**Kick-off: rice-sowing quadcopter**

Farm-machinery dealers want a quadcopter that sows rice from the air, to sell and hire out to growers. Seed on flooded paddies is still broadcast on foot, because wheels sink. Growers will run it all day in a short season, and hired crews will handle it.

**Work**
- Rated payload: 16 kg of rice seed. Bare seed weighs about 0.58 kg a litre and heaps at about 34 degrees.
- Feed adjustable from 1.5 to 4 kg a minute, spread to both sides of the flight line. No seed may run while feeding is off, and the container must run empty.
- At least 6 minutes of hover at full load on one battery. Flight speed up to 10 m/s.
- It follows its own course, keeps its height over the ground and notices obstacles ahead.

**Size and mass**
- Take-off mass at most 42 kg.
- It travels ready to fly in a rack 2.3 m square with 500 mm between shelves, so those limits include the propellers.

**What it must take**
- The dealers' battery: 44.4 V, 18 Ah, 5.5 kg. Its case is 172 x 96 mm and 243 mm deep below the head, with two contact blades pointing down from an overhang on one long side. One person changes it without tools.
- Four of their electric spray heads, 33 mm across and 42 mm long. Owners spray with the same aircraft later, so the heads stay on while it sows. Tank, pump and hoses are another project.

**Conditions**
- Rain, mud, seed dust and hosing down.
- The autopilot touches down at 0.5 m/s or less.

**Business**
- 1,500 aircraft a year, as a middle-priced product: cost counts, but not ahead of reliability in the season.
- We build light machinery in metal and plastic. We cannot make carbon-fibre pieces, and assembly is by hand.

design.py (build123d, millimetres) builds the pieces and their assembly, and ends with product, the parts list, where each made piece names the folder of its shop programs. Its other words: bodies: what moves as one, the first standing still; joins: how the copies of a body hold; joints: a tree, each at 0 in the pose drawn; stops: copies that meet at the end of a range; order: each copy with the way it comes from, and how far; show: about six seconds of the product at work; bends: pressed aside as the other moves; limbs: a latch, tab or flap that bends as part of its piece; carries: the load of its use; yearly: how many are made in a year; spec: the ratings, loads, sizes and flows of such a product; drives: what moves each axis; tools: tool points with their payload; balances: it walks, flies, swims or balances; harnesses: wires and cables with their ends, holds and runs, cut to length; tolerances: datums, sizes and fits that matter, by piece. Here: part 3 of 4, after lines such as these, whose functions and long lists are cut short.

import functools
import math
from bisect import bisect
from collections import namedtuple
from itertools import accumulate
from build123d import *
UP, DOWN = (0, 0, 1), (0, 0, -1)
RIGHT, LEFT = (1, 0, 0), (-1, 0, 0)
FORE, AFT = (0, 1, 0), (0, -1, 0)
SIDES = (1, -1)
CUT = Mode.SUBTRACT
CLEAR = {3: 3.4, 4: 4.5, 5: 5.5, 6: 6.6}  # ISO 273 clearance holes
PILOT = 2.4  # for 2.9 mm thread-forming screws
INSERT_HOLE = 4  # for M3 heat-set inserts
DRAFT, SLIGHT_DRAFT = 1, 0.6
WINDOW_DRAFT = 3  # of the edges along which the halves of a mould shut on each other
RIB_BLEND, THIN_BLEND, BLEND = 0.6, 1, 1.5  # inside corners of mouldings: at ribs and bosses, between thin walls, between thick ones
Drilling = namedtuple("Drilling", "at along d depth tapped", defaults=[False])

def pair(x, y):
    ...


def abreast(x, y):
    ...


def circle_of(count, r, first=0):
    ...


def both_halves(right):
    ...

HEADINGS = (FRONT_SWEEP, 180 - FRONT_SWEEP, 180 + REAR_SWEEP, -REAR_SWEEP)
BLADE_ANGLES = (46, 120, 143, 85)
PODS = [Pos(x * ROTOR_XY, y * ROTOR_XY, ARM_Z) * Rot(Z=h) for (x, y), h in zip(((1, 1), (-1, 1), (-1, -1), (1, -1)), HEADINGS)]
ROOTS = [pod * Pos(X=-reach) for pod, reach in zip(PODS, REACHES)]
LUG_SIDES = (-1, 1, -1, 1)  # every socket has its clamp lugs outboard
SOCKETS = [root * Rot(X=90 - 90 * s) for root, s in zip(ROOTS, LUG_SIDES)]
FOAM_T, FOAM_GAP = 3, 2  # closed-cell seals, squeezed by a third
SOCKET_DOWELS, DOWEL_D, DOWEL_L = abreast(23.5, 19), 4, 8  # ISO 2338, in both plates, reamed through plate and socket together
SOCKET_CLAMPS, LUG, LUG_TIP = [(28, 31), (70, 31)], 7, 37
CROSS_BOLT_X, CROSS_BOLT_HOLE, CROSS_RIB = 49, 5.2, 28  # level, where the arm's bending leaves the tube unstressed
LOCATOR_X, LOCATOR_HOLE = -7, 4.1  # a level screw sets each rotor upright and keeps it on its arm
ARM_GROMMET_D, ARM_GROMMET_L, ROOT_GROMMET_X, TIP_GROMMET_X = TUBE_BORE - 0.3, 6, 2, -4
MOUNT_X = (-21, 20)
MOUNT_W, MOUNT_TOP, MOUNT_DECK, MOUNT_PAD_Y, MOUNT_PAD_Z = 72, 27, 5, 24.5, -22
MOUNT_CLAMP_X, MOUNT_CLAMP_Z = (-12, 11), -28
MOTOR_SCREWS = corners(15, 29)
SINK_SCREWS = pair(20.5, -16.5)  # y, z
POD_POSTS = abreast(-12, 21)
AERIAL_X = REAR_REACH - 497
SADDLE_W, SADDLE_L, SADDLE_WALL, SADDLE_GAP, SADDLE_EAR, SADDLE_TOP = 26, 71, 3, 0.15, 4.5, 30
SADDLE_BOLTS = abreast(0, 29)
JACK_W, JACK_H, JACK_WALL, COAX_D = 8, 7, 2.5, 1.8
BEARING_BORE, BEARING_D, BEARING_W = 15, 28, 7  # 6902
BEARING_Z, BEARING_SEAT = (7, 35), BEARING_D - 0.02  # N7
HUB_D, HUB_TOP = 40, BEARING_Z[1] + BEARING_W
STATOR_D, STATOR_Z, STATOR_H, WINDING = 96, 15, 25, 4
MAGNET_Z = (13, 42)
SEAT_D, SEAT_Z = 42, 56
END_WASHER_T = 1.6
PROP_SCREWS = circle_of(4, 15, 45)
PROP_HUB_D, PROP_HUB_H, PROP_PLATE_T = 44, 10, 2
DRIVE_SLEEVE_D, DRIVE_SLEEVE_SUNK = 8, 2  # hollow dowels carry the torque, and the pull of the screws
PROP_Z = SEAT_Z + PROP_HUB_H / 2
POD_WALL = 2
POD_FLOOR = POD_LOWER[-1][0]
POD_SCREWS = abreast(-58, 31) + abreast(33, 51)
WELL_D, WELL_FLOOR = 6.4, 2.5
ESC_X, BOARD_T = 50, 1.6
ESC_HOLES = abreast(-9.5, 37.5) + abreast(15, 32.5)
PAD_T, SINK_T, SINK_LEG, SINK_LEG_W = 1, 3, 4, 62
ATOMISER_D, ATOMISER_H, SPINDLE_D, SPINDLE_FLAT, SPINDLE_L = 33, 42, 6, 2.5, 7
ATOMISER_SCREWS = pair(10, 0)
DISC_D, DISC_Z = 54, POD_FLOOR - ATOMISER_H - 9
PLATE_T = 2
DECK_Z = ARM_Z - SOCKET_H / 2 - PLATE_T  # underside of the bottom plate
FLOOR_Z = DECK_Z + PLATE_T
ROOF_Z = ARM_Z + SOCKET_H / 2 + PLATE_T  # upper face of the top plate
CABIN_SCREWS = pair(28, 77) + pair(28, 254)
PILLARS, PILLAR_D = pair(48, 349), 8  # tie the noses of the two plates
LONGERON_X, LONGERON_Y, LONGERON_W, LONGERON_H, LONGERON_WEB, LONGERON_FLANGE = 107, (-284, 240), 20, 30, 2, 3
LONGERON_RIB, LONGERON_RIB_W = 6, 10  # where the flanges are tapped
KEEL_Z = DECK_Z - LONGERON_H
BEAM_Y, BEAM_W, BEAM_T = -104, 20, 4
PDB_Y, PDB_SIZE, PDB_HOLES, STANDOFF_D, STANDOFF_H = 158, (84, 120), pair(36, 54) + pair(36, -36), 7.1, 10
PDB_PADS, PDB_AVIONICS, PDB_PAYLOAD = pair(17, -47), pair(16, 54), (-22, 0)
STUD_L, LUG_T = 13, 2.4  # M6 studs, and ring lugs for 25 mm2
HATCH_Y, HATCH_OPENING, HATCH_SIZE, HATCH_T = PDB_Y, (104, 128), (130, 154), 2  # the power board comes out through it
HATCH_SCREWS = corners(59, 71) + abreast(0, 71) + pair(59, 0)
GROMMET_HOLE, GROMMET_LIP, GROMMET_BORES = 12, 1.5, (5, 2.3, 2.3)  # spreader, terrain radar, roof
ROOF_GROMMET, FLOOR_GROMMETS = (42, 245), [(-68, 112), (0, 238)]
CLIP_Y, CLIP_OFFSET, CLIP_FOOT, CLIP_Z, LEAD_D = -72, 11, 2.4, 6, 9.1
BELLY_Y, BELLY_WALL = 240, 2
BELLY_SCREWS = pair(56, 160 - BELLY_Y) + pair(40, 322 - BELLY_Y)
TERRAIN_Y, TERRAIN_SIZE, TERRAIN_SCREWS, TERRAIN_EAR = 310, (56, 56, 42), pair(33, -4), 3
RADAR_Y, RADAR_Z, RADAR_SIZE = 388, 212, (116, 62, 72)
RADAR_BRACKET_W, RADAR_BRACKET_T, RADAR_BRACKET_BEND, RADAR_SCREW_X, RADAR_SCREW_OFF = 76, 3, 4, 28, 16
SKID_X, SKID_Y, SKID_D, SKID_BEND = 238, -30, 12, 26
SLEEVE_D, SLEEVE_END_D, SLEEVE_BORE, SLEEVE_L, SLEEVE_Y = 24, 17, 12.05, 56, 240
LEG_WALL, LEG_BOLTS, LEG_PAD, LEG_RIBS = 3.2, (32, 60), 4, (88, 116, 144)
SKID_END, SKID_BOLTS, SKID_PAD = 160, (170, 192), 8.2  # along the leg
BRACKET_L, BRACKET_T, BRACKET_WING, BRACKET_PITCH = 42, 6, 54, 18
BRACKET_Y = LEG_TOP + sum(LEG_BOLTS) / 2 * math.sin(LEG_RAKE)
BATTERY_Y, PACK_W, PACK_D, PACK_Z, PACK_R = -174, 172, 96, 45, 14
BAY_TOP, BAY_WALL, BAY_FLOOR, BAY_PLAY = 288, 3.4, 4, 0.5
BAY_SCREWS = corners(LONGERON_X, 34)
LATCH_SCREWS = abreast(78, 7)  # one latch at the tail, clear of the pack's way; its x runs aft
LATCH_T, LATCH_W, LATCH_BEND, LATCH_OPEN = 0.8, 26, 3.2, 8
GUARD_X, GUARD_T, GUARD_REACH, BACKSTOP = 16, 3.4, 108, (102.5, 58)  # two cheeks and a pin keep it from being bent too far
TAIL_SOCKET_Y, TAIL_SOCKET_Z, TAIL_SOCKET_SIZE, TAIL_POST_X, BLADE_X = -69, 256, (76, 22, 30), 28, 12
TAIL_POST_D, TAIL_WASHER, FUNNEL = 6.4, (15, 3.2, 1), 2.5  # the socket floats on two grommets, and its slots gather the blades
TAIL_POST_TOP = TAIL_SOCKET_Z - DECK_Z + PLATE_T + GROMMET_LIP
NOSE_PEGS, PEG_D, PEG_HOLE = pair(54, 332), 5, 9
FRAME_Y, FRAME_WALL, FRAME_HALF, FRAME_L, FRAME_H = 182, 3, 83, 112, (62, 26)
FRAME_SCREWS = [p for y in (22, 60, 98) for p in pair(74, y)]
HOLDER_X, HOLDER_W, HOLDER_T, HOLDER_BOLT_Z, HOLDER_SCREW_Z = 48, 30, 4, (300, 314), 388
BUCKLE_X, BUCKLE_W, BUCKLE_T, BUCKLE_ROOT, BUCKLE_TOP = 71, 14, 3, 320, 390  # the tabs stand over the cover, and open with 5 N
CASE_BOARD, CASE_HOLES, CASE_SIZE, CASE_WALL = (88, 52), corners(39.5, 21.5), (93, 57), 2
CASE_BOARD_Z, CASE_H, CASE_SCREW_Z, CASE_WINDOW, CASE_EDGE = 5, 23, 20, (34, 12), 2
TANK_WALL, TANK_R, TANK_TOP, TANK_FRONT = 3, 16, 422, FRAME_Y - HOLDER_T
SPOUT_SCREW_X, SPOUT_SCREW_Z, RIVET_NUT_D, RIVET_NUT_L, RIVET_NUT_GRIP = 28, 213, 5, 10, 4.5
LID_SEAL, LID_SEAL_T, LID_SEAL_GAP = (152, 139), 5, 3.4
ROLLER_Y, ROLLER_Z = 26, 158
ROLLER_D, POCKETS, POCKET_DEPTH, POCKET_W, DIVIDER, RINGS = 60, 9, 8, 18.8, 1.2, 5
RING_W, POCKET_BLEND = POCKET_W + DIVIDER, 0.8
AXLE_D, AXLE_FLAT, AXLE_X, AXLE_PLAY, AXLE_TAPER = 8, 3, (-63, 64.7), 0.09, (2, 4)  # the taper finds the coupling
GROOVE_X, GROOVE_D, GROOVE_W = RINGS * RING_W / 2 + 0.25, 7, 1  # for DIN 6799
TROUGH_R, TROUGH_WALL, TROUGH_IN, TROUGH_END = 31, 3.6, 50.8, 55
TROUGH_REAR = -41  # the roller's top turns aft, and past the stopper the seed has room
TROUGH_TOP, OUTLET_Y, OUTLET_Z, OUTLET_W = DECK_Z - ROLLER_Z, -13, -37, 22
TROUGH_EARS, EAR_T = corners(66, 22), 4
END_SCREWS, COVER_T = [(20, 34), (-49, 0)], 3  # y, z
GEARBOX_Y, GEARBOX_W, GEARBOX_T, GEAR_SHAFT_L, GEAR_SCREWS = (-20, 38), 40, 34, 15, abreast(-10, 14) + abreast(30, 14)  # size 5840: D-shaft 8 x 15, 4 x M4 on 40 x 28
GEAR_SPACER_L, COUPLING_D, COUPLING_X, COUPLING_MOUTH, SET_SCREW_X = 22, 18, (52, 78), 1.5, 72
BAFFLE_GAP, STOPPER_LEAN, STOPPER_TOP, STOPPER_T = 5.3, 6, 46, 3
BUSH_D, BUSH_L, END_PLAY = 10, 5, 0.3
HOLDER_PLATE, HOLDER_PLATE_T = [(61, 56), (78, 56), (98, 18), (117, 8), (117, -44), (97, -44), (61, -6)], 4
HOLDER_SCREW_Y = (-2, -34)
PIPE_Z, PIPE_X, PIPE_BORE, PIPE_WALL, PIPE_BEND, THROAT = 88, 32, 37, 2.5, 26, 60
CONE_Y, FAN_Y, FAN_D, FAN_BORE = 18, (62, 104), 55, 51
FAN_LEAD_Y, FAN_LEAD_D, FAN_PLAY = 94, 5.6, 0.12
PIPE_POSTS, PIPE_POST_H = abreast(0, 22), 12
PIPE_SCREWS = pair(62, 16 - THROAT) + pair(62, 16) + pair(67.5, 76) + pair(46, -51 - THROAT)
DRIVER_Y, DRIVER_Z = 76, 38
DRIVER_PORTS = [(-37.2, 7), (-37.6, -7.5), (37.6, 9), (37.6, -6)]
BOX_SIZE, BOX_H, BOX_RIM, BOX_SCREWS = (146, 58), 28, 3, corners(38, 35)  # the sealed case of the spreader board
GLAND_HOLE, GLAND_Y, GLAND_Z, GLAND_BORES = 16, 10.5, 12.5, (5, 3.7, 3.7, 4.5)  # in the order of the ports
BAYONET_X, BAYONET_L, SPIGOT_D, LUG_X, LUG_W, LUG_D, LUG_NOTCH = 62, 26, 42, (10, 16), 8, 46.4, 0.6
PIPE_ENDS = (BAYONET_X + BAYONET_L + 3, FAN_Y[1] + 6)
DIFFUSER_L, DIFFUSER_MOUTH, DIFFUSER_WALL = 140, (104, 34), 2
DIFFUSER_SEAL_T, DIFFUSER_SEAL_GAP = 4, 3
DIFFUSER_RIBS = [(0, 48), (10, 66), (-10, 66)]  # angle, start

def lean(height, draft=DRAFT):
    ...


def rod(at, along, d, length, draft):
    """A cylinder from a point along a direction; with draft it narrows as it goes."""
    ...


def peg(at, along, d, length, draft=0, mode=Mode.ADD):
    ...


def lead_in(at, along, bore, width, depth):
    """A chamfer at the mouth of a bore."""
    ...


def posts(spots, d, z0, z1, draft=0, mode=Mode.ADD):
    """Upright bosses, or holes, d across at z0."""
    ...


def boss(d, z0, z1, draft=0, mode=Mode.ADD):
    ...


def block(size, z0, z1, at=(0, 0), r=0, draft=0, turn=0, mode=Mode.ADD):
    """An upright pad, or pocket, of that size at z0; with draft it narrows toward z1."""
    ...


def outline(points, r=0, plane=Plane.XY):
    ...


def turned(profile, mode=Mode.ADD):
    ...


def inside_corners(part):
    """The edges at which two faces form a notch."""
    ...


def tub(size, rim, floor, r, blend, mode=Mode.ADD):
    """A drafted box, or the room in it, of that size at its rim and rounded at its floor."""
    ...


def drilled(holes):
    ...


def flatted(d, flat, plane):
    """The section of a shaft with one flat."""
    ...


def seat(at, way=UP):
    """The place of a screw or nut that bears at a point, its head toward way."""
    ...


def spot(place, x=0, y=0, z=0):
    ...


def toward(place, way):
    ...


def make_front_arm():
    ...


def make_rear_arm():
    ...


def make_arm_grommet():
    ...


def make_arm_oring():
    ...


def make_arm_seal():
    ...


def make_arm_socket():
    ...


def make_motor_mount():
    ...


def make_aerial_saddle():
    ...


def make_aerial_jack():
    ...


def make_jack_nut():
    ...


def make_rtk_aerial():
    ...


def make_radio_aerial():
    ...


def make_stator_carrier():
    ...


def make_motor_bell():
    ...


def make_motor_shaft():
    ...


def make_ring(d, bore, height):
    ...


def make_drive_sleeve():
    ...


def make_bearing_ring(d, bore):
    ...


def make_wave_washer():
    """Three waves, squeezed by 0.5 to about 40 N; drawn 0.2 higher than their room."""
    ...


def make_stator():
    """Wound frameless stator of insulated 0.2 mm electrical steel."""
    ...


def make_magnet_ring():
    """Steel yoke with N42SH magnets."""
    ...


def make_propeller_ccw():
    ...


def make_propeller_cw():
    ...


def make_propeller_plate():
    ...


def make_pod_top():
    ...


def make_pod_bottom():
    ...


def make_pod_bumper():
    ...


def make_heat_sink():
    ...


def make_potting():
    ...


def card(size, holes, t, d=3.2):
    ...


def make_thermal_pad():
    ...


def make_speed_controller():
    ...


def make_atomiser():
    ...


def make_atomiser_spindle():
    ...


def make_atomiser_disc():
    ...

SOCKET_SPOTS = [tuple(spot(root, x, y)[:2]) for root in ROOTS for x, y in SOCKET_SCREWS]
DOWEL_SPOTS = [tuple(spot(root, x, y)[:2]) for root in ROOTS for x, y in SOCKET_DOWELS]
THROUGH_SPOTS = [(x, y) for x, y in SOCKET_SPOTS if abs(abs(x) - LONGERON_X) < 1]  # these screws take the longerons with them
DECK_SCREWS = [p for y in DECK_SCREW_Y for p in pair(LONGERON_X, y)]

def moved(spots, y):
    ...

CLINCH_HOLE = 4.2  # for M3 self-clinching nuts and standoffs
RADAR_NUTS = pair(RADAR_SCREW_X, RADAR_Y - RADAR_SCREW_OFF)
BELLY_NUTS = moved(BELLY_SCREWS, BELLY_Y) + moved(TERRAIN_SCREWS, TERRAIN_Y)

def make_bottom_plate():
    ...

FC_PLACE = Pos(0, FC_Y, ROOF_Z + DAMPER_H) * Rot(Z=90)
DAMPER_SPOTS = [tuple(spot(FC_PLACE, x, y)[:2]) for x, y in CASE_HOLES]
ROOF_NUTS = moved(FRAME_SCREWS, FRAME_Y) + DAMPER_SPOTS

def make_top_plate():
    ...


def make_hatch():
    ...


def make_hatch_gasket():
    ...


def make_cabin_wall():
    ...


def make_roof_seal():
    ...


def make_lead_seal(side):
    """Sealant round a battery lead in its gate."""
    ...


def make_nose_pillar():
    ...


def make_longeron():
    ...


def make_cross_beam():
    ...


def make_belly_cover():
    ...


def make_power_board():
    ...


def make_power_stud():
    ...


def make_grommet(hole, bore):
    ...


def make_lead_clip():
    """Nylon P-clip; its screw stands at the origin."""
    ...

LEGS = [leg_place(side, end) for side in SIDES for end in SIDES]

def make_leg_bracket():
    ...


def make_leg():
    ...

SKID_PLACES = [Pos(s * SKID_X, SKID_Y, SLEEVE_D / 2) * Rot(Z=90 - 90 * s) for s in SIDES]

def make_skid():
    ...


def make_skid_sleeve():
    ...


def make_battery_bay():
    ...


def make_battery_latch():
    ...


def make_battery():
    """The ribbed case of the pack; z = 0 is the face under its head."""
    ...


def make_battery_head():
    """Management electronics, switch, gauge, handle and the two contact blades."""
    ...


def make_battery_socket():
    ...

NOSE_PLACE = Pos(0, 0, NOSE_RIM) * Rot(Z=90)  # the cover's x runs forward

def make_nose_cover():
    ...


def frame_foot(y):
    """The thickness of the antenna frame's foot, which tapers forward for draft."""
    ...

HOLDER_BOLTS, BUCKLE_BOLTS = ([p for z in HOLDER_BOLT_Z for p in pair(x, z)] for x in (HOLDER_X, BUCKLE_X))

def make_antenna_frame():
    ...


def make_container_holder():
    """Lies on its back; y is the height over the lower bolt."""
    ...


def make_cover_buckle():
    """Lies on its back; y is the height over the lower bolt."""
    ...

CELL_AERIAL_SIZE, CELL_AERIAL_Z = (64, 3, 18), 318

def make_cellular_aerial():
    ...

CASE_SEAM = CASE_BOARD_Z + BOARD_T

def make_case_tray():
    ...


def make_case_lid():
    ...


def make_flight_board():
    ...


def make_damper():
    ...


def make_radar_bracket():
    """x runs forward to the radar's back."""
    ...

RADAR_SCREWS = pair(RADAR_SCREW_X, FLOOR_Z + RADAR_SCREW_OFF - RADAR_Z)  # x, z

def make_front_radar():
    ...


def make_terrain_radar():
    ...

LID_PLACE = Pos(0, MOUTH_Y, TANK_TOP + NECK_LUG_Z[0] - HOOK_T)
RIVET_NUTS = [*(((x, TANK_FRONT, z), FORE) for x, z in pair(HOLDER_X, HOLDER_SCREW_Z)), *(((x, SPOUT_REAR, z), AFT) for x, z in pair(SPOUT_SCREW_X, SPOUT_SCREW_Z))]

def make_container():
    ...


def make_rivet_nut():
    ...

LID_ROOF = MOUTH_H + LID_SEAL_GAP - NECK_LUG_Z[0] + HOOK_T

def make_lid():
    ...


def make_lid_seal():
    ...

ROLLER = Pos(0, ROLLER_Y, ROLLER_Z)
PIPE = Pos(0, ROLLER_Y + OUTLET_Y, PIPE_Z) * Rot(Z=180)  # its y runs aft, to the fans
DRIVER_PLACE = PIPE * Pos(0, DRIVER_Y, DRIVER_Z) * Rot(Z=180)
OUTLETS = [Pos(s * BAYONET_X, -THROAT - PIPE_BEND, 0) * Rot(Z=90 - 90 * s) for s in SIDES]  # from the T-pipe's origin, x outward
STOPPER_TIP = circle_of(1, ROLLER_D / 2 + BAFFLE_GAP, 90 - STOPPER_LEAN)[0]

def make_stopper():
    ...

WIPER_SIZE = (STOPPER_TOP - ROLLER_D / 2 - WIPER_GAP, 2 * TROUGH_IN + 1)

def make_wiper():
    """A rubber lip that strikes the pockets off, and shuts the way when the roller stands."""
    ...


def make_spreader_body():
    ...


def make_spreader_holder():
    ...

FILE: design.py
def make_roller_ring():
    floor = ROLLER_D / 2 - POCKET_DEPTH
    with BuildPart() as ring:
        boss(2 * floor, DIVIDER, RING_W, DRAFT)
        boss(2 * floor - 3.8, DIVIDER, RING_W, -DRAFT, CUT)
        boss(ROLLER_D + 8, 0, DIVIDER)
        boss(AXLE_D + 4.4, DIVIDER, RING_W, SLIGHT_DRAFT)
        for k, at in enumerate(circle_of(POCKETS, floor + POCKET_DEPTH / 2)):
            block((POCKET_DEPTH + 2, 1.8), DIVIDER, RING_W, at, draft=SLIGHT_DRAFT, turn=360 * k / POCKETS)
        for k, at in enumerate(circle_of(5, 13, 90)):
            block((16, 1.6), DIVIDER, RING_W, at, draft=SLIGHT_DRAFT, turn=90 + 72 * k)
        fillet(inside_corners(ring.part), POCKET_BLEND)
        boss(ROLLER_D, 0, RING_W, SLIGHT_DRAFT, Mode.INTERSECT)
        posts(circle_of(5, 14, 54), 8, 0, DIVIDER, mode=CUT)
        loft([flatted(AXLE_D + 2 * play, AXLE_FLAT + play, Plane.XY.offset(z)) for z, play in ((0, AXLE_PLAY), (RING_W, 0.3))], ruled=True, mode=CUT)
    return ring.part


END_DISC_T = 2.4


def make_roller_disc():
    with BuildPart() as disc:
        boss(ROLLER_D, 0, END_DISC_T)
        extrude(flatted(AXLE_D + 2 * AXLE_PLAY, AXLE_FLAT + AXLE_PLAY, Plane.XY), END_DISC_T, mode=CUT)
    return disc.part


AXLE_SHOULDER = -RINGS * RING_W / 2 - END_DISC_T


def make_roller_shaft():
    with BuildPart() as shaft:
        (x0, x1), r = AXLE_X, AXLE_D / 2
        revolve(outline([(x0, 0), (x0, r - 0.5), (x0 + 0.5, r), (x1 - AXLE_TAPER[1], r), (x1, r - AXLE_TAPER[0]), (x1, 0)]), Axis.X)
        add(seat((GROOVE_X, 0, 0), RIGHT) * make_ring(2 * AXLE_D, GROOVE_D, GROOVE_W), mode=CUT)
        with Locations((AXLE_SHOULDER, 0, AXLE_FLAT)):
            Box(200, AXLE_D, AXLE_D, align=(Align.MIN, Align.CENTER, Align.MIN), mode=CUT)
    return shaft.part


def make_roller_clip():
    with BuildPart() as clip:
        add(make_ring(14, GROOVE_D, 0.9))
        block((5.8, 8), 0, 0.9, (0, 4), mode=CUT)
    return clip.part


def end_plate(plane):
    """The plan of what shuts an end of the spreader body: over the roller, the stopper and both screws."""
    return outline([(-55, -7), (-24, -35), (20, -35), (35, -16), (35, 30), (22, 50), (-44, 50), (-55, 7)], 6, plane)


def make_roller_cover():
    """x = 0 is the face on the spreader body."""
    spigot = TROUGH_END + AXLE_SHOULDER - END_PLAY
    with BuildPart() as cover:
        extrude(end_plate(Plane.YZ), COVER_T, dir=LEFT)
        peg((0, 0, 0), RIGHT, ROLLER_D + 1, spigot, 3)
        peg((0, 0, 0), RIGHT, ROLLER_D - 3, spigot, -3, CUT)
        peg((0, 0, 0), RIGHT, BUSH_D + 5, spigot, 3)
        peg((0, 0, 0), LEFT, BUSH_D + 5.5, 11, DRAFT)
        peg((spigot, 0, 0), LEFT, BUSH_D - 0.08, BUSH_L, mode=CUT)
        peg((spigot, 0, 0), LEFT, AXLE_D + 1, spigot - AXLE_X[0] - TROUGH_END + 0.8, DRAFT, CUT)
        for y, z in END_SCREWS:
            peg((0, y, z), LEFT, CLEAR[3], COVER_T, mode=CUT)
    return cover.part


GEAR_HOLES = [Drilling((y, z, 0), UP, CLEAR[4], COVER_T) for y, z in GEAR_SCREWS]
COUNTERSINK = 9.1  # for ISO 10642 M4


def gearmotor_plate_blank():
    with BuildSketch() as blank:
        add(end_plate(Plane.XY))
        Circle(COUPLING_D / 2 + 0.5, mode=CUT)
        with Locations(*END_SCREWS):
            Circle(CLEAR[3] / 2, mode=CUT)
    return blank.sketch


def make_gearmotor_plate():
    with BuildPart() as plate:
        extrude(gearmotor_plate_blank(), COVER_T, dir=UP)
        drilled(GEAR_HOLES)
        posts(GEAR_SCREWS, COUNTERSINK, 0, COVER_T, 45, CUT)
    return plate.part


def make_gearmotor():
    """Worm gearbox and motor; x = 0 is its mounting face."""
    (y0, y1), half = GEARBOX_Y, GEARBOX_W / 2
    with BuildPart() as motor:
        extrude(outline([(y0, -half), (y1, -half), (y1, half), (y0, half)], 3, Plane.YZ), GEARBOX_T, dir=RIGHT)
        peg((18, y1 - 1, -9), FORE, 31, 58)
        peg((0, 0, 0), RIGHT, AXLE_D + 0.06, 24, mode=CUT)
        for y, z in GEAR_SCREWS:
            peg((0, y, z), RIGHT, 4, 7, mode=CUT)
    return motor.part


def make_gearmotor_output():
    with BuildPart() as shaft:
        peg((0, 0, 0), RIGHT, AXLE_D, 23.9)
        extrude(flatted(AXLE_D, AXLE_FLAT, Plane.YZ), -GEAR_SHAFT_L)
    return shaft.part


COUPLING_BORE = (AXLE_D + 0.06, AXLE_FLAT + 0.05)
COUPLING_HOLES = [Drilling((SET_SCREW_X, 0, COUPLING_D / 2), DOWN, 4, COUPLING_D / 2 - AXLE_FLAT, True)]


def make_roller_coupling():
    """Set on the gearmotor's shaft; the roller's shaft plugs into it."""
    x0, x1 = COUPLING_X
    with BuildPart() as coupling:
        peg((x0, 0, 0), RIGHT, COUPLING_D, x1 - x0)
        extrude(flatted(*COUPLING_BORE, Plane.YZ.offset(x0)), x1 - x0, mode=CUT)
        lead_in((x0, 0, 0), RIGHT, AXLE_D, COUPLING_MOUTH, COUPLING_MOUTH)
        drilled(COUPLING_HOLES)
    return coupling.part

def pipe_run(side, wall):
    """The air's way on one side, from the fan's collar through throat and bend to the bayonet, grown by wall. Both ends run on past the flange."""
    r, y0, y1, (x1, y2) = PIPE_BORE / 2 + wall, FAN_Y[0] - FAN_PLAY, FAN_Y[1] + FAN_PLAY, PIPE_ENDS
    fan, lip, socket = FAN_D / 2 + FAN_PLAY + wall, FAN_BORE / 2 + 0.5, SPIGOT_D / 2 + 0.2 + 4.2 * bool(wall)
    collar = [(fan, y0 - 2), (fan, y2)] if wall else [(lip, y0 - 4), (lip, y0 - 0.4), (fan, y0), (fan, y1), (lip, y1 + 0.4), (lip, y2)]
    with BuildPart() as run:
        profile = [(0, -THROAT), (r, -THROAT), (r, CONE_Y), *collar, (0, y2)]
        revolve(outline([(side * (PIPE_X + x), y) for x, y in profile]), Axis((side * PIPE_X, 0, 0), FORE))
        with BuildSketch(Plane((side * PIPE_X, -THROAT, 0), x_dir=(side, 0, 0), z_dir=AFT)):
            Circle(r)
        revolve(axis=Axis((side * (PIPE_X + PIPE_BEND), -THROAT, 0), (0, 0, side)), revolution_arc=90)
        x0 = BAYONET_X - wall
        profile = [(PIPE_X + PIPE_BEND, 0), (PIPE_X + PIPE_BEND, r), (x0 - 0.1, r), (x0 + wall / 5, socket), (x1, socket), (x1, 0)]
        revolve(outline([(side * x, y - THROAT - PIPE_BEND) for x, y in profile]), Axis((0, -THROAT - PIPE_BEND, 0), RIGHT))
        if not wall:  # the seats of fan and seal
            fillet([e for e in run.edges().filter_by(GeomType.CIRCLE) if min(abs(e.radius - fan), abs(e.radius - socket)) < 0.01 and abs(e.arc_center.X) < x1 - 1], RIB_BLEND)
    return run.part


def bayonet_tracks():
    """Two entries at the seam, each with a quarter turn of groove that ends in a notch; the seal presses the lug into it."""
    half, wide, x = LUG_W / 2 + 0.05, LUG_X[1] - LUG_X[0] + 0.4, sum(LUG_X) / 2 - 0.15
    with BuildPart() as tracks:
        for s in SIDES:
            block((wide, 30), -s * half, s * 30, (x - LUG_NOTCH, s * (half - 15)))
        block((wide, 2 * half), -30, 30, (x, 0))
        block((BAYONET_L, 60), -half - 0.2, half + 0.2, (LUG_X[1] - LUG_NOTCH + BAYONET_L / 2, 0))
        peg((0, 0, 0), RIGHT, LUG_D + 0.5, BAYONET_L + 3, mode=Mode.INTERSECT)
    return tracks.part


CHUTE_TOP = ROLLER_Z + OUTLET_Z - PIPE_Z


def seed_chutes():
    ends = ((6, PIPE_X - 17, PIPE_X + 17, OUTLET_W / 2 - 0.6), (CHUTE_TOP, 1, TROUGH_IN, OUTLET_W / 2))
    with BuildPart() as chutes:
        for s in SIDES:
            loft([outline([(s * x0, -y), (s * x1, -y), (s * x1, y), (s * x0, y)], THIN_BLEND, Plane.XY.offset(z)) for z, x0, x1, y in ends], ruled=True)
    return chutes.part


def ridge_room():
    """The hollow under the ridge between the chutes."""
    with BuildPart() as room:
        loft([outline(both_halves([(x, -y), (x, y)]), RIB_BLEND, Plane.XY.offset(z)) for x, y, z in ((11, 11, 0), (10.8, 10.8, 8), (0.8, 10.4, 28))], ruled=True)
    return room.part


PIPE_FLANGE = [*moved([(52, -57), (BAYONET_X + BAYONET_L, -55), (BAYONET_X + BAYONET_L, 3), (68, 12)], -THROAT), (68, 52), (73, 68), (73, 84), (66, FAN_Y[1] + 3)]


@functools.cache
def pipe_rooms():
    """The air's ways, the bayonets' tracks and a notch for each fan's lead."""
    return [room for s, outlet in zip(SIDES, OUTLETS)
            for room in (pipe_run(s, 0), outlet * bayonet_tracks(), rod((s * PIPE_X, FAN_LEAD_Y, 0), (s, 0, 0), FAN_LEAD_D, 45, 0))]


def pipe_half(side):
    """The upper (1) or lower (-1) half of the T-pipe."""
    case_posts, (x, y), chute_x, chute_y = moved(CASE_HOLES, DRIVER_Y), PIPE_ENDS, TROUGH_IN + PIPE_WALL, OUTLET_W / 2 + PIPE_WALL
    with BuildPart() as half:
        for s in SIDES:
            add(pipe_run(s, PIPE_WALL))
        split(bisect_by=Plane.XY, keep=Keep.TOP if side > 0 else Keep.BOTTOM)
        if side > 0:
            extrude(outline(both_halves([(chute_y + 0.6, 0), (chute_y, CHUTE_TOP)]), plane=Plane.YZ), x, both=True)
        fillet(inside_corners(half.part), THIN_BLEND + 0.2)
        block((2 * x, 4 * y), 0, side * PIPE_WALL, (0, -y))
        fillet(inside_corners(half.part), THIN_BLEND)
        if side > 0:
            beside = [(chute_x + 0.6, PIPE_WALL), (2 * x, PIPE_WALL), (2 * x, DRIVER_Z), (chute_x - 0.1, DRIVER_Z)]
            for s in SIDES:
                extrude(outline([(s * u, z) for u, z in beside], THIN_BLEND, Plane.XZ), CONE_Y - 1, both=True, mode=CUT)
            for spots, d, top, foot in ((PIPE_POSTS, 8, PIPE_POST_H, 1), (PIPE_SCREWS, 6.4, 9, 1), (case_posts, 8, DRIVER_Z, 15)):
                posts(spots, d, top, foot, -DRAFT)
                fillet(half.edges(Select.NEW), RIB_BLEND)
        extrude(outline(both_halves(PIPE_FLANGE)[::side], 2), DRIVER_Z + 1, taper=DRAFT, mode=Mode.INTERSECT)
        if side > 0:
            posts(case_posts, INSERT_HOLE, DRIVER_Z, DRIVER_Z - 8, SLIGHT_DRAFT, CUT)
            add(seed_chutes(), mode=CUT)
            add(ridge_room(), mode=CUT)
        for room in pipe_rooms():
            add(room, mode=CUT)
        posts(PIPE_POSTS, CLEAR[3], 0, side * PIPE_POST_H, -DRAFT, CUT)
        posts(PIPE_SCREWS, PILOT if side > 0 else CLEAR[3], 0, side * 9, mode=CUT)
    return half.part


def make_pipe_top():
    return pipe_half(1)


def make_pipe_bottom():
    return pipe_half(-1)


FAN_L = FAN_Y[1] - FAN_Y[0]


def make_fan():
    """Duct, motor and the vanes that guard the inlet; the air goes toward -z."""
    with BuildPart() as fan:
        add(make_ring(FAN_D, FAN_BORE, FAN_L))
        boss(24, 17, FAN_L)
        for k, at in enumerate(circle_of(12, 18.8)):
            block((15, 1.2), FAN_L - 8, FAN_L, at, turn=30 * k)
        boss(3.06, 17, 34, mode=CUT)
    return fan.part


def make_impeller():
    with BuildPart() as impeller:
        turned([(0, 1), (6, 2), (12, 6), (12, 16.5), (1.5, 16.5), (1.5, 33.9), (0, 33.9)])
        with PolarLocations(17.8, 7), Locations(Pos(Z=11) * Rot(X=-40)):
            Box(13.6, 12, 1)
    return impeller.part


def diffuser_body(wall=0):
    """The upper half; x runs outward from the shoulder of the bayonet."""
    neck, r = BAYONET_L + 2, SPIGOT_D / 2 - wall
    with BuildPart() as body:
        ends = []
        for x, half, high, corner in ((neck, r + 0.4, r + 0.4, r), (DIFFUSER_L, DIFFUSER_MOUTH[0] / 2 - wall, DIFFUSER_MOUTH[1] / 2 - wall, 10 - wall)):
            with BuildSketch(Plane.YZ.offset(x), mode=Mode.PRIVATE) as end:
                Trapezoid(2 * half, high, 90 - DRAFT, align=(Align.CENTER, Align.MIN))
                fillet(end.vertices().group_by(Axis.Y)[-1], corner)
            ends.append(end.sketch)
        loft(ends, ruled=True)
        peg((neck, 0, 0), LEFT, 2 * r, neck - DIFFUSER_SEAL_GAP)
        split(bisect_by=Plane.XY)
        split(bisect_by=Plane((DIFFUSER_L, 0, 1.6), z_dir=(-1, 0, -lean(1, WINDOW_DRAFT))))  # leaves a land for the gate
    return body.part


def make_diffuser_half():
    with BuildPart() as room:
        add(diffuser_body(DIFFUSER_WALL))
        for angle, start in DIFFUSER_RIBS:
            block((100, 1.1), 0, 30, circle_of(1, start + 50, angle)[0], draft=-SLIGHT_DRAFT, turn=angle, mode=CUT)
    with BuildPart() as half:
        peg((LUG_X[0], 0, 0), RIGHT, LUG_D, LUG_X[1] - LUG_X[0])
        block((100, LUG_W), 0, 50, mode=Mode.INTERSECT)
        add(diffuser_body())
        add(room.part, mode=CUT)
    return half.part


def make_diffuser_seal():
    return make_ring(SPIGOT_D + 0.4, SPIGOT_D - 6, DIFFUSER_SEAL_T)


BOX_FLANGE = tuple(size + 2 * BOX_RIM for size in BOX_SIZE)
BOX_ROOM = tuple(size - 2 * CASE_WALL for size in BOX_SIZE)
GLANDS = [seat((math.copysign(BOX_ROOM[0] / 2 - lean(BOX_H - GLAND_Z), x), math.copysign(GLAND_Y, y), GLAND_Z), (math.copysign(1, x), 0, -lean(1))) for x, y in DRIVER_PORTS]
BOX_HOLES = [Drilling(spot(gland, z=CASE_WALL + 0.1), toward(gland, DOWN), GLAND_HOLE, CASE_WALL + 1) for gland in GLANDS]


def driver_box_moulding():
    with BuildPart() as box:
        tub(BOX_SIZE, BOX_H, 0, 5, CASE_EDGE)
        block(BOX_FLANGE, BOX_H, BOX_H - CASE_WALL, r=5 + BOX_RIM, draft=DRAFT)
        fillet(inside_corners(box.part), THIN_BLEND)
        for x, y in BOX_SCREWS:
            block((6, 9), BOX_H, BOX_H - CASE_WALL, (x, y - math.copysign(4.5, y)), draft=DRAFT)
        posts(BOX_SCREWS, 6, BOX_H, BOX_H - 7, DRAFT)
        posts(BOX_SCREWS, 5.6, BOX_H, BOX_H + FOAM_GAP, DRAFT)
        tub(BOX_ROOM, BOX_H, CASE_WALL, 3, THIN_BLEND, CUT)
        posts(BOX_SCREWS, PILOT, BOX_H + FOAM_GAP, BOX_H - 7, mode=CUT)
        posts(CASE_HOLES, 6.6, CASE_BOARD_Z, 1, -DRAFT)
        fillet(box.edges(Select.NEW), RIB_BLEND)
        posts(CASE_HOLES, CLEAR[3], 0, CASE_BOARD_Z, -DRAFT, CUT)
    return box.part


def make_driver_box():
    with BuildPart() as box:
        add(driver_box_moulding())
        drilled(BOX_HOLES)
    return box.part


def make_driver_gasket():
    with BuildPart() as gasket:
        block(BOX_FLANGE, 0, FOAM_T, r=5 + BOX_RIM)
        block(BOX_ROOM, 0, FOAM_T, r=3, mode=CUT)
    return gasket.part


def make_driver_lid():
    (x, y), (u, v) = (size / 2 for size in BOX_FLANGE), BOX_SCREWS[0]
    with BuildPart() as lid:
        extrude(outline(both_halves([(u + 3, -v - 5), (u + 11, -y), (x, -y), (x, y), (u + 11, y), (u + 3, v + 5)]), 5 + BOX_RIM), PLATE_T, dir=UP)
        posts(BOX_SCREWS, CLEAR[3], 0, PLATE_T, mode=CUT)
    return lid.part


def make_spreader_board():
    with BuildPart() as board:
        add(card(CASE_BOARD, CASE_HOLES, BOARD_T))
        posts([(DRIVER_PORTS[0][0] - 1.7, DRIVER_PORTS[0][1])], 3, 0, BOARD_T, mode=CUT)  # the peg of the Micro-Fit socket
    return board.part


# ======================================================================== standard parts
def hex_socket(across, top, deep):
    with BuildSketch(Plane.XY.offset(top)) as key:
        RegularPolygon(across / 2, 6, major_radius=False)
    extrude(key.sketch, -deep, mode=CUT)


@functools.cache
def make_standard(name):
    """A screw, nut or insert by its standard's name."""
    kind, size = name.split()
    d, length = (*map(float, size.lstrip("M").split("x")), 0)[:2]
    shank = [(0, -length), (0.38 * d, -length), (d / 2, 0.12 * d - length), (d / 2, 0)]
    with BuildPart() as part:
        if kind == "ISO4762":
            r = {3: 5.5, 4: 7, 5: 8.5, 6: 10}[d] / 2
            turned([*shank, (r, 0), (r, 0.9 * d), (0.9 * r, d), (0, d)])
            hex_socket({3: 2.5, 4: 3, 5: 4, 6: 5}[d], d, 0.55 * d)
        elif kind == "ISO7380":
            r, high = {3: 5.7, 4: 7.6, 5: 9.5, 6: 10.5}[d] / 2, 0.55 * d
            turned([*shank, (r, 0), (r, 0.15 * high), (0.9 * r, 0.4 * high), (0.5 * r, high), (0, high)])
            hex_socket({3: 2, 4: 2.5, 5: 3, 6: 4}[d], high, 0.6 * high)
        elif kind == "ISO10642":
            turned([*shank[:3], (d / 2, -0.62 * d), (1.12 * d, 0), (0, 0)])
            hex_socket(2.5, 0, 0.4 * d)
        elif kind == "ISO4026":
            turned([*shank, (0, 0)])
            hex_socket(d / 2, 0, 0.58 * d)
        elif kind == "ISO2338":
            boss(d, 0, length)
            chamfer(part.edges().filter_by(GeomType.CIRCLE), d / 10)
        elif kind == "CLINCH":
            turned([(d / 2, -0.9), (CLINCH_HOLE / 2, -0.9), (CLINCH_HOLE / 2, 0), (3.15, 0), (3.15, 1.5), (d / 2, 1.5)])
        elif kind == "TAPPING":
            turned([(0, -length), (0.3, -length), (d / 2, 0.8 * d - length), (d / 2, 0), (2.75, 0), (2.75, 1.4), (1.8, 2.4), (0, 2.4)])
            for turn in (0, 90):
                block((3, 0.7), 2.4, 1.1, turn=turn, mode=CUT)
        elif kind == "ISO10511":
            across, flats, high = {3: (5.5, 2.4, 4), 4: (7, 3.2, 5), 5: (8, 4.7, 6.2), 6: (10, 5.2, 7)}[d]
            with BuildSketch():
                RegularPolygon(across / 2, 6, major_radius=False)
            extrude(amount=flats)
            boss(0.94 * across, flats, high, 14)
            boss(d, 0, high, mode=CUT)
        else:
            boss(d + 1, 0, -length)
            boss(d, 0, -length, mode=CUT)
    return part.part


# ======================================================================== places
HERE = Location()
MOTORS = [pod * Pos(Z=MOUNT_TOP) for pod in PODS]
ROTORS = [motor * Rot(Z=angle - heading) for motor, angle, heading in zip(MOTORS, BLADE_ANGLES, HEADINGS)]
SADDLES = [root * Pos(X=AERIAL_X) * Rot(X=roll) for root in ROOTS[2:] for roll in (0, 180)]
BRACKETS = [Pos(side * LONGERON_X, SKID_Y + end * BRACKET_Y, KEEL_Z) * Rot(Z=90 - 90 * side) for side in SIDES for end in SIDES]
BAY = Pos(0, BATTERY_Y, DECK_Z)
CLIPS = [Pos(s * LONGERON_X, y, z) * Rot(Z=90 - 90 * s) for y, z in ((CLIP_Y, DECK_Z), (HOLDER_SCREW_Y[0], DECK_Z + HOLDER_PLATE_T)) for s in SIDES]
LATCH_PLACE = BAY * Rot(Z=-90)
TAIL_POSTS = pair(TAIL_POST_X, TAIL_SOCKET_Y)
FANS = [PIPE * Pos(-s * PIPE_X, FAN_Y[0]) * Rot(X=-90) for s in SIDES]
NOZZLES = [PIPE * outlet for outlet in OUTLETS[::-1]]
GEARBOX = ROLLER * Pos(X=TROUGH_END + COVER_T + GEAR_SPACER_L)
PLUGS = [pod * Pos(X=TIP_GROMMET_X) for pod in PODS] + [root * Pos(X=ROOT_GROMMET_X) * Rot(X=180) for root in ROOTS]
ON_AXLE = Plane((0, 0, 0), x_dir=AFT, z_dir=LEFT).location  # a ring's pockets open to the left, its flat up
STANDING = Plane((0, 0, 0), x_dir=LEFT, z_dir=FORE).location  # a holder's or buckle's y points up
BUCKLE_Y = FRAME_Y + FRAME_WALL
PDB_Z = DECK_Z + STANDOFF_H


def seats(places, spots, z, way=UP):
    return [place * seat((x, y, z), way) for place in places for x, y in spots]


# Every screw, nut and insert: its standard and its places
FASTENERS = {
    "Board screw": ("ISO7380 M4x8", seats([HERE], moved(PDB_HOLES, PDB_Y), PDB_Z + BOARD_T)),
    "Lug nut": ("ISO10511 M6", seats([HERE], moved(PDB_PADS, PDB_Y), PDB_Z + BOARD_T + LUG_T)),
    "Floor screw": ("ISO4762 M4x8", seats([HERE], [p for p in SOCKET_SPOTS if p not in THROUGH_SPOTS] + PILLARS, DECK_Z, DOWN)),
    "Keel screw": ("ISO4762 M4x14", seats([HERE], THROUGH_SPOTS, DECK_Z - LONGERON_RIB, DOWN)),
    "Deck screw": ("ISO7380 M4x8", seats([HERE], DECK_SCREWS, FLOOR_Z)),
    "Roof screw": ("ISO7380 M4x8", seats([HERE], SOCKET_SPOTS + PILLARS, ROOF_Z)),
    "Cabin screw": ("TAPPING 2.9x9.5", seats([HERE], CABIN_SCREWS, DECK_Z, DOWN)),
    "Hatch screw": ("ISO7380 M3x6", seats([HERE], moved(HATCH_SCREWS, HATCH_Y), ROOF_Z + FOAM_GAP + HATCH_T)),
    "Belly screw": ("ISO4762 M3x8", seats([HERE], moved(BELLY_SCREWS, BELLY_Y), DECK_Z - WELL_FLOOR, DOWN)),
    "Beam screw": ("ISO4762 M4x10", seats([HERE], pair(LONGERON_X, BEAM_Y), KEEL_Z - BEAM_T, DOWN)),
    "Clip screw": ("ISO7380 M4x8", seats(CLIPS[:2], [(0, 0)], CLIP_FOOT)),
    "Cross bolt": ("ISO4762 M5x65", [socket * seat((CROSS_BOLT_X, LUG_TIP, 0), FORE) for socket in SOCKETS]),
    "Socket dowel": (f"ISO2338 {DOWEL_D}x{DOWEL_L}", seats([HERE], DOWEL_SPOTS, DECK_Z) + seats([HERE], DOWEL_SPOTS, ROOF_Z, DOWN)),
    "Locating screw": ("ISO4762 M4x8", [pod * seat((LOCATOR_X, -MOUNT_PAD_Y, 0), AFT) for pod in PODS]),
    "Socket bolt": ("ISO4762 M4x20", [root * seat((x, s * y, LUG)) for root, s in zip(ROOTS, LUG_SIDES) for x, y in SOCKET_CLAMPS]),
    "Socket nut": ("ISO10511 M4", [root * seat((x, s * y, -LUG), DOWN) for root, s in zip(ROOTS, LUG_SIDES) for x, y in SOCKET_CLAMPS]),
    "Mount screw": ("ISO4762 M4x16", [pod * seat((x, LUG, MOUNT_CLAMP_Z), FORE) for pod in PODS for x in MOUNT_CLAMP_X]),
    "Sink screw": ("ISO4762 M3x10", [pod * seat((MOUNT_X[1] + SINK_LEG, y, z), RIGHT) for pod in PODS for y, z in SINK_SCREWS]),
    "Controller screw": ("ISO7380 M3x6", seats([pod * Pos(X=ESC_X) for pod in PODS], ESC_HOLES, BOARD_T)),
    "Motor screw": ("ISO4762 M5x12", seats(MOTORS, MOTOR_SCREWS, -MOUNT_DECK, DOWN)),
    "Shaft screw": ("ISO7380 M6x12", seats(ROTORS, [(0, 0)], BEARING_Z[0] - END_WASHER_T, DOWN)),
    "Propeller screw": ("ISO4762 M4x20", seats(ROTORS, PROP_SCREWS, SEAT_Z + PROP_HUB_H + PROP_PLATE_T)),
    "Atomiser screw": ("ISO7380 M3x8", seats(PODS, ATOMISER_SCREWS, POD_FLOOR + POD_WALL)),
    "Disc screw": ("ISO7380 M3x6", seats(PODS, [(0, 0)], DISC_Z, DOWN)),
    "Post screw": ("ISO4762 M3x8", seats(PODS, POD_POSTS, MOUNT_PAD_Z - WELL_FLOOR, DOWN)),
    "Pod screw": ("TAPPING 2.9x9.5", seats(PODS, POD_SCREWS, -WELL_FLOOR, DOWN)),
    "Saddle bolt": ("ISO4762 M4x16", seats(SADDLES[::2], SADDLE_BOLTS, SADDLE_EAR)),
    "Saddle nut": ("ISO10511 M4", seats(SADDLES[1::2], SADDLE_BOLTS, SADDLE_EAR)),
    "Bracket screw": ("ISO4762 M5x12", seats(BRACKETS, abreast(0, BRACKET_PITCH / 2), -BRACKET_T, DOWN)),
    "Leg screw": ("ISO4762 M5x10", seats(LEGS, [(x, 0) for x in LEG_BOLTS], LEG_PAD)),
    "Skid bolt": ("ISO7380 M4x20", seats(LEGS, [(x, 0) for x in SKID_BOLTS], SKID_PAD)),
    "Skid nut": ("ISO10511 M4", seats(LEGS, [(x, 0) for x in SKID_BOLTS], -SKID_D / 2, DOWN)),
    "Bay screw": ("ISO4762 M4x10", seats([BAY], BAY_SCREWS, BAY_FLOOR)),
    "Latch bolt": ("ISO4762 M4x12", seats([LATCH_PLACE], LATCH_SCREWS, -LATCH_T, DOWN)),
    "Latch nut": ("ISO10511 M4", seats([LATCH_PLACE], LATCH_SCREWS, BAY_FLOOR)),
    "Latch stop": (f"ISO2338 {DOWEL_D}x35", [LATCH_PLACE * seat((BACKSTOP[0], -35 / 2, BACKSTOP[1]), FORE)]),
    "Tail screw": ("TAPPING 2.9x13", seats([BAY], TAIL_POSTS, TAIL_POST_TOP + TAIL_WASHER[2])),
    "Radar screw": ("ISO7380 M3x8", [seat((x, RADAR_Y - RADAR_BRACKET_T, RADAR_Z + z), AFT) for x, z in RADAR_SCREWS]),
    "Radar bracket screw": ("ISO7380 M3x8", seats([HERE], RADAR_NUTS, FLOOR_Z + RADAR_BRACKET_T)),
    "Floor nut": ("CLINCH M3", seats([HERE], RADAR_NUTS, DECK_Z, DOWN)),
    "Belly nut": ("CLINCH M3", seats([HERE], BELLY_NUTS, FLOOR_Z)),
    "Roof nut": ("CLINCH M3", seats([HERE], ROOF_NUTS, ROOF_Z - PLATE_T, DOWN)),
    "Terrain radar screw": ("ISO7380 M3x8", seats([HERE], moved(TERRAIN_SCREWS, TERRAIN_Y), DECK_Z - TERRAIN_EAR, DOWN)),
    "Frame screw": ("ISO4762 M3x10", [seat((x, FRAME_Y + y, ROOF_Z + frame_foot(y))) for x, y in FRAME_SCREWS]),
    "Buckle bolt": ("ISO7380 M3x12", [seat((x, BUCKLE_Y + BUCKLE_T, z), FORE) for x, z in BUCKLE_BOLTS] + [seat((x, BUCKLE_Y, z), FORE) for x, z in HOLDER_BOLTS]),
    "Buckle nut": ("ISO10511 M3", [seat((x, FRAME_Y, z), AFT) for x, z in BUCKLE_BOLTS] + [seat((x, TANK_FRONT, z), AFT) for x, z in HOLDER_BOLTS]),
    "Case screw": ("ISO4762 M3x25", seats([FC_PLACE], CASE_HOLES, CASE_SCREW_Z)),
    "Driver board screw": ("ISO7380 M3x12", seats([DRIVER_PLACE], CASE_HOLES, CASE_SEAM)),
    "Driver lid screw": ("TAPPING 2.9x9.5", seats([DRIVER_PLACE], BOX_SCREWS, BOX_H + FOAM_GAP + PLATE_T)),
    "Container screw": ("ISO7380 M3x16", [seat((x, FRAME_Y, z), FORE) for x, z in pair(HOLDER_X, HOLDER_SCREW_Z)]),
    "Spout screw": ("ISO7380 M3x12", [seat((x, ROLLER_Y + TROUGH_REAR - TROUGH_WALL + lean(z - ROLLER_Z, SLIGHT_DRAFT), z), AFT) for x, z in pair(SPOUT_SCREW_X, SPOUT_SCREW_Z)]),
    "Holder screw": ("ISO4762 M4x12", seats(CLIPS[2:], [(0, 0)], CLIP_FOOT) + seats([HERE], pair(LONGERON_X, HOLDER_SCREW_Y[1]), DECK_Z + HOLDER_PLATE_T)),
    "Upper spreader screw": ("ISO4762 M3x8", seats([ROLLER], TROUGH_EARS, TROUGH_TOP + HOLDER_PLATE_T)),
    "Lower spreader screw": ("ISO4762 M3x20", seats([PIPE], PIPE_POSTS, -PIPE_WALL, DOWN)),
    "End screw": ("ISO4762 M3x6", [ROLLER * seat((s * (TROUGH_END + COVER_T), y, z), (s, 0, 0)) for s in SIDES for y, z in END_SCREWS]),
    "Gearmotor screw": ("ISO10642 M4x30", [ROLLER * seat((TROUGH_END + 0.07, y, z), LEFT) for y, z in GEAR_SCREWS]),
    "Coupling screw": ("ISO4026 M4x6", [ROLLER * seat((SET_SCREW_X, 0, AXLE_FLAT + 6))]),
    "Pipe screw": ("TAPPING 2.9x9.5", seats([PIPE], PIPE_SCREWS, -PIPE_WALL, DOWN)),
    "Ear insert": ("INSERT M3x4", seats([ROLLER], TROUGH_EARS, TROUGH_TOP)),
    "Post insert": ("INSERT M3x5", seats([PIPE], PIPE_POSTS, PIPE_POST_H, DOWN)),
    "End insert": ("INSERT M3x3", [ROLLER * seat((s * TROUGH_END, y, z), (s, 0, 0)) for s in SIDES for y, z in END_SCREWS]),
    "Case insert": ("INSERT M3x5", seats([DRIVER_PLACE], CASE_HOLES, 0)),
}


def fitted(name):
    standard, places = FASTENERS[name]
    return copies(make_standard(standard), places)


def copies(piece, places, shift=HERE):
    return [place * shift * piece for place in places]


if __name__ == "__main__":
    assembly = Compound(children=[
        Pos(Z=DECK_Z) * make_bottom_plate(),  # Bottom plate-1
        Pos(Z=ROOF_Z - PLATE_T) * make_top_plate(),  # Top plate-1
        Pos(Z=FLOOR_Z) * make_cabin_wall(),  # Cabin wall-1
        Pos(Z=ROOF_Z - PLATE_T - FOAM_T) * make_roof_seal(),  # Roof seal-1
        Pos(Z=FLOOR_Z) * make_lead_seal(1),  # Right lead seal-1
        Pos(Z=FLOOR_Z) * make_lead_seal(-1),  # Left lead seal-1
        *copies(make_arm_seal(), ROOTS, seat((-FOAM_GAP, 0, 0), RIGHT)),  # Arm seal
        *copies(make_nose_pillar(), seats([HERE], PILLARS, FLOOR_Z)),  # Nose pillar
        *copies(make_ring(CLINCH_HOLE, 3, PLATE_T + FOAM_GAP), seats([HERE], moved(HATCH_SCREWS, HATCH_Y), ROOF_Z - PLATE_T)),  # Hatch standoff
        Pos(0, HATCH_Y, ROOF_Z) * make_hatch_gasket(),  # Hatch gasket-1
        Pos(0, HATCH_Y, ROOF_Z + FOAM_GAP) * make_hatch(),  # Hatch-1
        *copies(make_longeron(), [Pos(s * LONGERON_X, 0, DECK_Z - LONGERON_H / 2) for s in SIDES]),  # Longeron
        Pos(0, BEAM_Y, KEEL_Z - BEAM_T / 2) * make_cross_beam(),  # Cross beam-1
        Pos(0, BELLY_Y, DECK_Z) * make_belly_cover(),  # Belly cover-1
        Pos(0, PDB_Y, PDB_Z) * make_power_board(),  # Power board-1
        *copies(make_power_stud(), seats([HERE], moved(PDB_PADS, PDB_Y), PDB_Z)),  # Power stud
        *copies(make_ring(STANDOFF_D, 4, STANDOFF_H), seats([HERE], moved(PDB_HOLES, PDB_Y), DECK_Z)),  # Standoff
        Pos(*FLOOR_GROMMETS[0], DECK_Z) * make_grommet(GROMMET_HOLE, GROMMET_BORES[0]),  # Spreader grommet-1
        Pos(*FLOOR_GROMMETS[1], DECK_Z) * make_grommet(GROMMET_HOLE, GROMMET_BORES[1]),  # Radar grommet-1
        Pos(*ROOF_GROMMET, ROOF_Z - PLATE_T) * make_grommet(GROMMET_HOLE, GROMMET_BORES[2]),  # Roof grommet-1
        *copies(make_grommet(PEG_HOLE, PEG_D), seats([HERE], NOSE_PEGS, ROOF_Z - PLATE_T)),  # Peg grommet
        *copies(make_lead_clip(), CLIPS),  # Lead clip
        *copies(make_arm_socket(), SOCKETS),  # Arm socket
        *copies(make_front_arm(), ROOTS[:2]),  # Front arm
        *copies(make_rear_arm(), ROOTS[2:]),  # Rear arm
        *copies(make_arm_grommet(), PLUGS),  # Arm grommet
        *copies(make_arm_oring(), PLUGS, seat((ARM_GROMMET_L / 2, 0, 0), RIGHT)),  # Arm O-ring
        *copies(make_motor_mount(), PODS),  # Motor mount
        *copies(make_heat_sink(), PODS),  # Heat sink
        *copies(make_thermal_pad(), PODS, Pos(ESC_X, 0, -PAD_T)),  # Thermal pad
        *copies(make_speed_controller(), PODS, Pos(X=ESC_X)),  # Speed controller
        *copies(make_potting(), PODS, Pos(X=ESC_X)),  # Potting
        *copies(make_stator_carrier(), MOTORS),  # Stator carrier
        *copies(make_stator(), MOTORS, Pos(Z=STATOR_Z)),  # Stator
        *copies(make_bearing_ring(BEARING_D, 19.6), [motor * Pos(Z=z) for motor in MOTORS for z in BEARING_Z]),  # Bearing outer ring
        *copies(make_bearing_ring(19.2, BEARING_BORE), [motor * Pos(Z=z) for motor in MOTORS for z in BEARING_Z]),  # Bearing inner ring
        *copies(make_wave_washer(), ROTORS, Pos(Z=HUB_TOP)),  # Wave washer
        *copies(make_motor_bell(), ROTORS),  # Motor bell
        *copies(make_magnet_ring(), ROTORS, Pos(Z=MAGNET_Z[0])),  # Magnet ring
        *copies(make_motor_shaft(), ROTORS),  # Motor shaft
        *copies(make_ring(18, 6.4, END_WASHER_T), ROTORS, Pos(Z=BEARING_Z[0] - END_WASHER_T)),  # Shaft washer
        *copies(make_propeller_ccw(), ROTORS[::2], Pos(Z=PROP_Z)),  # Propeller CCW
        *copies(make_propeller_cw(), ROTORS[1::2], Pos(Z=PROP_Z)),  # Propeller CW

        *copies(make_drive_sleeve(), seats(ROTORS, PROP_SCREWS, SEAT_Z - DRIVE_SLEEVE_SUNK)),  # Drive sleeve
        *copies(make_propeller_plate(), ROTORS, Pos(Z=SEAT_Z + PROP_HUB_H)),  # Propeller plate
        *copies(make_pod_top(), PODS),  # Pod top
        *copies(make_pod_bottom(), PODS),  # Pod bottom
        *copies(make_pod_bumper(), PODS),  # Pod bumper
        *copies(make_atomiser(), PODS, Pos(Z=POD_FLOOR)),  # Atomiser
        *copies(make_atomiser_spindle(), PODS, Pos(Z=POD_FLOOR - ATOMISER_H)),  # Atomiser spindle
        *copies(make_atomiser_disc(), PODS, Pos(Z=DISC_Z)),  # Atomiser disc
        *copies(make_aerial_saddle(), SADDLES),  # Aerial saddle
        *copies(make_aerial_jack(), SADDLES, Pos(Z=SADDLE_TOP - JACK_WALL)),  # Aerial jack
        *copies(make_jack_nut(), SADDLES, Pos(Z=SADDLE_TOP)),  # Jack nut
        *copies(make_rtk_aerial(), SADDLES[::2], Pos(Z=SADDLE_TOP)),  # RTK aerial
        *copies(make_radio_aerial(), SADDLES[1::2], Pos(Z=SADDLE_TOP)),  # Radio aerial
        *copies(make_leg_bracket(), BRACKETS),  # Leg bracket
        *copies(make_leg(), LEGS),  # Leg
        *copies(make_skid(), SKID_PLACES),  # Skid
        *copies(make_skid_sleeve(), [skid * seat((0, s * SLEEVE_Y - SLEEVE_L / 2, 0), FORE) for skid in SKID_PLACES for s in SIDES]),  # Skid sleeve
        BAY * make_battery_bay(),  # Battery bay-1
        LATCH_PLACE * make_battery_latch(),  # Battery latch-1
        Pos(0, BATTERY_Y + TAIL_SOCKET_Y, TAIL_SOCKET_Z) * make_battery_socket(),  # Battery socket-1
        *copies(make_grommet(GROMMET_HOLE, TAIL_POST_D), seats([BAY], TAIL_POSTS, TAIL_SOCKET_Z - DECK_Z)),  # Socket grommet
        *copies(make_ring(*TAIL_WASHER), seats([BAY], TAIL_POSTS, TAIL_POST_TOP)),  # Tail washer
        Pos(0, BATTERY_Y, BAY_TOP) * make_battery(),  # Battery-1
        Pos(0, BATTERY_Y, BAY_TOP) * make_battery_head(),  # Battery head-1
        NOSE_PLACE * make_nose_cover(),  # Nose cover-1
        Pos(0, FRAME_Y, ROOF_Z) * make_antenna_frame(),  # Antenna frame-1
        *copies(make_container_holder(), [Pos(s * HOLDER_X, TANK_FRONT, HOLDER_BOLT_Z[0]) for s in SIDES], STANDING),  # Container holder
        *copies(make_cover_buckle(), [Pos(s * BUCKLE_X, BUCKLE_Y, HOLDER_BOLT_Z[0]) for s in SIDES], STANDING),  # Cover buckle
        Pos(0, BUCKLE_Y, CELL_AERIAL_Z) * make_cellular_aerial(),  # Cellular aerial-1
        *copies(make_damper(), seats([HERE], DAMPER_SPOTS, ROOF_Z)),  # Damper
        FC_PLACE * make_case_tray(),  # Case tray-1
        FC_PLACE * Pos(Z=CASE_SEAM) * make_case_lid(),  # Case lid-1
        FC_PLACE * Pos(Z=CASE_BOARD_Z) * make_flight_board(),  # Flight board-1
        Pos(0, RADAR_Y, FLOOR_Z) * Rot(Z=90) * make_radar_bracket(),  # Radar bracket-1
        Pos(0, RADAR_Y, RADAR_Z) * make_front_radar(),  # Front radar-1
        Pos(0, TERRAIN_Y, DECK_Z) * make_terrain_radar(),  # Terrain radar-1
        HERE * make_container(),  # Container-1
        *copies(make_rivet_nut(), [seat(at, out) for at, out in RIVET_NUTS]),  # Rivet nut
        LID_PLACE * make_lid(),  # Lid-1
        LID_PLACE * Pos(Z=LID_ROOF - LID_SEAL_T) * make_lid_seal(),  # Lid seal-1
        *copies(make_spreader_holder(), [Pos(Z=DECK_Z), Pos(Z=DECK_Z + HOLDER_PLATE_T) * Rot(Y=180)]),  # Spreader holder
        ROLLER * make_spreader_body(),  # Spreader body-1
        ROLLER * make_roller_shaft(),  # Roller shaft-1
        *copies(make_roller_ring(), [ROLLER * Pos(X=(RINGS / 2 - k) * RING_W) for k in range(RINGS)], ON_AXLE),  # Roller ring
        ROLLER * Pos(X=-RINGS / 2 * RING_W) * ON_AXLE * make_roller_disc(),  # Roller disc-1
        ROLLER * Pos(X=GROOVE_X + GROOVE_W - 0.05) * ON_AXLE * make_roller_clip(),  # Roller clip-1
        ROLLER * make_stopper(),  # Stopper-1
        ROLLER * Plane((0, STOPPER_TIP[0], STOPPER_TOP - WIPER_SIZE[0] / 2), x_dir=UP, z_dir=FORE).location * make_wiper(),  # Wiper-1
        ROLLER * Pos(X=-TROUGH_END) * make_roller_cover(),  # Roller cover-1
        ROLLER * Pos(X=AXLE_SHOULDER - END_PLAY) * ON_AXLE * make_ring(BUSH_D, AXLE_D + 0.08, BUSH_L),  # Roller bush-1
        ROLLER * Plane.YZ.offset(TROUGH_END).location * make_gearmotor_plate(),  # Gearmotor plate-1
        GEARBOX * make_gearmotor(),  # Gearmotor-1
        GEARBOX * make_gearmotor_output(),  # Gearmotor output-1
        *copies(make_ring(8, CLEAR[4], GEAR_SPACER_L), [GEARBOX * seat((0, y, z), LEFT) for y, z in GEAR_SCREWS]),  # Gearmotor spacer
        ROLLER * make_roller_coupling(),  # Roller coupling-1
        PIPE * make_pipe_top(),  # T-pipe top-1
        PIPE * make_pipe_bottom(),  # T-pipe bottom-1
        *copies(make_fan(), FANS),  # Fan
        *copies(make_impeller(), FANS),  # Impeller
        *copies(make_diffuser_half(), [nozzle * Rot(X=roll) for nozzle in NOZZLES for roll in (0, 180)]),  # Diffuser half
        *copies(make_diffuser_seal(), NOZZLES, seat((0, 0, 0), RIGHT)),  # Diffuser seal
        DRIVER_PLACE * Pos(Z=CASE_BOARD_Z) * make_spreader_board(),  # Spreader board-1
        DRIVER_PLACE * make_driver_box(),  # Driver box-1
        DRIVER_PLACE * Pos(Z=BOX_H) * make_driver_gasket(),  # Driver gasket-1
        DRIVER_PLACE * Pos(Z=BOX_H + FOAM_GAP) * make_driver_lid(),  # Driver lid-1
        DRIVER_PLACE * GLANDS[0] * make_grommet(GLAND_HOLE, GLAND_BORES[0]),  # Supply grommet-1
        *copies(make_grommet(GLAND_HOLE, GLAND_BORES[1]), [DRIVER_PLACE * gland for gland in GLANDS[2:0:-1]]),  # Fan grommet
        DRIVER_PLACE * GLANDS[3] * make_grommet(GLAND_HOLE, GLAND_BORES[3]),  # Gearmotor grommet-1
        *fitted("Board screw"),  # Board screw
        *fitted("Lug nut"),  # Lug nut
        *fitted("Floor screw"),  # Floor screw
        *fitted("Keel screw"),  # Keel screw
        *fitted("Deck screw"),  # Deck screw
        *fitted("Roof screw"),  # Roof screw
        *fitted("Cabin screw"),  # Cabin screw
        *fitted("Hatch screw"),  # Hatch screw
        *fitted("Belly screw"),  # Belly screw
        *fitted("Beam screw"),  # Beam screw
        *fitted("Clip screw"),  # Clip screw
        *fitted("Cross bolt"),  # Cross bolt
        *fitted("Socket dowel"),  # Socket dowel
        *fitted("Locating screw"),  # Locating screw
        *fitted("Socket bolt"),  # Socket bolt
        *fitted("Socket nut"),  # Socket nut
        *fitted("Mount screw"),  # Mount screw
        *fitted("Sink screw"),  # Sink screw
        *fitted("Controller screw"),  # Controller screw
        *fitted("Motor screw"),  # Motor screw
        *fitted("Shaft screw"),  # Shaft screw
        *fitted("Propeller screw"),  # Propeller screw
        *fitted("Atomiser screw"),  # Atomiser screw
        *fitted("Post screw"),  # Post screw
        *fitted("Pod screw"),  # Pod screw
        *fitted("Saddle bolt"),  # Saddle bolt
        *fitted("Saddle nut"),  # Saddle nut
        *fitted("Bracket screw"),  # Bracket screw
        *fitted("Leg screw"),  # Leg screw
        *fitted("Skid bolt"),  # Skid bolt
        *fitted("Skid nut"),  # Skid nut
        *fitted("Bay screw"),  # Bay screw
        *fitted("Latch bolt"),  # Latch bolt
        *fitted("Latch nut"),  # Latch nut
        *fitted("Latch stop"),  # Latch stop
        *fitted("Tail screw"),  # Tail screw
        *fitted("Radar screw"),  # Radar screw
        *fitted("Radar bracket screw"),  # Radar bracket screw
        *fitted("Terrain radar screw"),  # Terrain radar screw
        *fitted("Frame screw"),  # Frame screw
        *fitted("Buckle bolt"),  # Buckle bolt
        *fitted("Buckle nut"),  # Buckle nut
        *fitted("Case screw"),  # Case screw
        *fitted("Driver board screw"),  # Driver board screw
        *fitted("Driver lid screw"),  # Driver lid screw
        *fitted("Container screw"),  # Container screw
        *fitted("Spout screw"),  # Spout screw
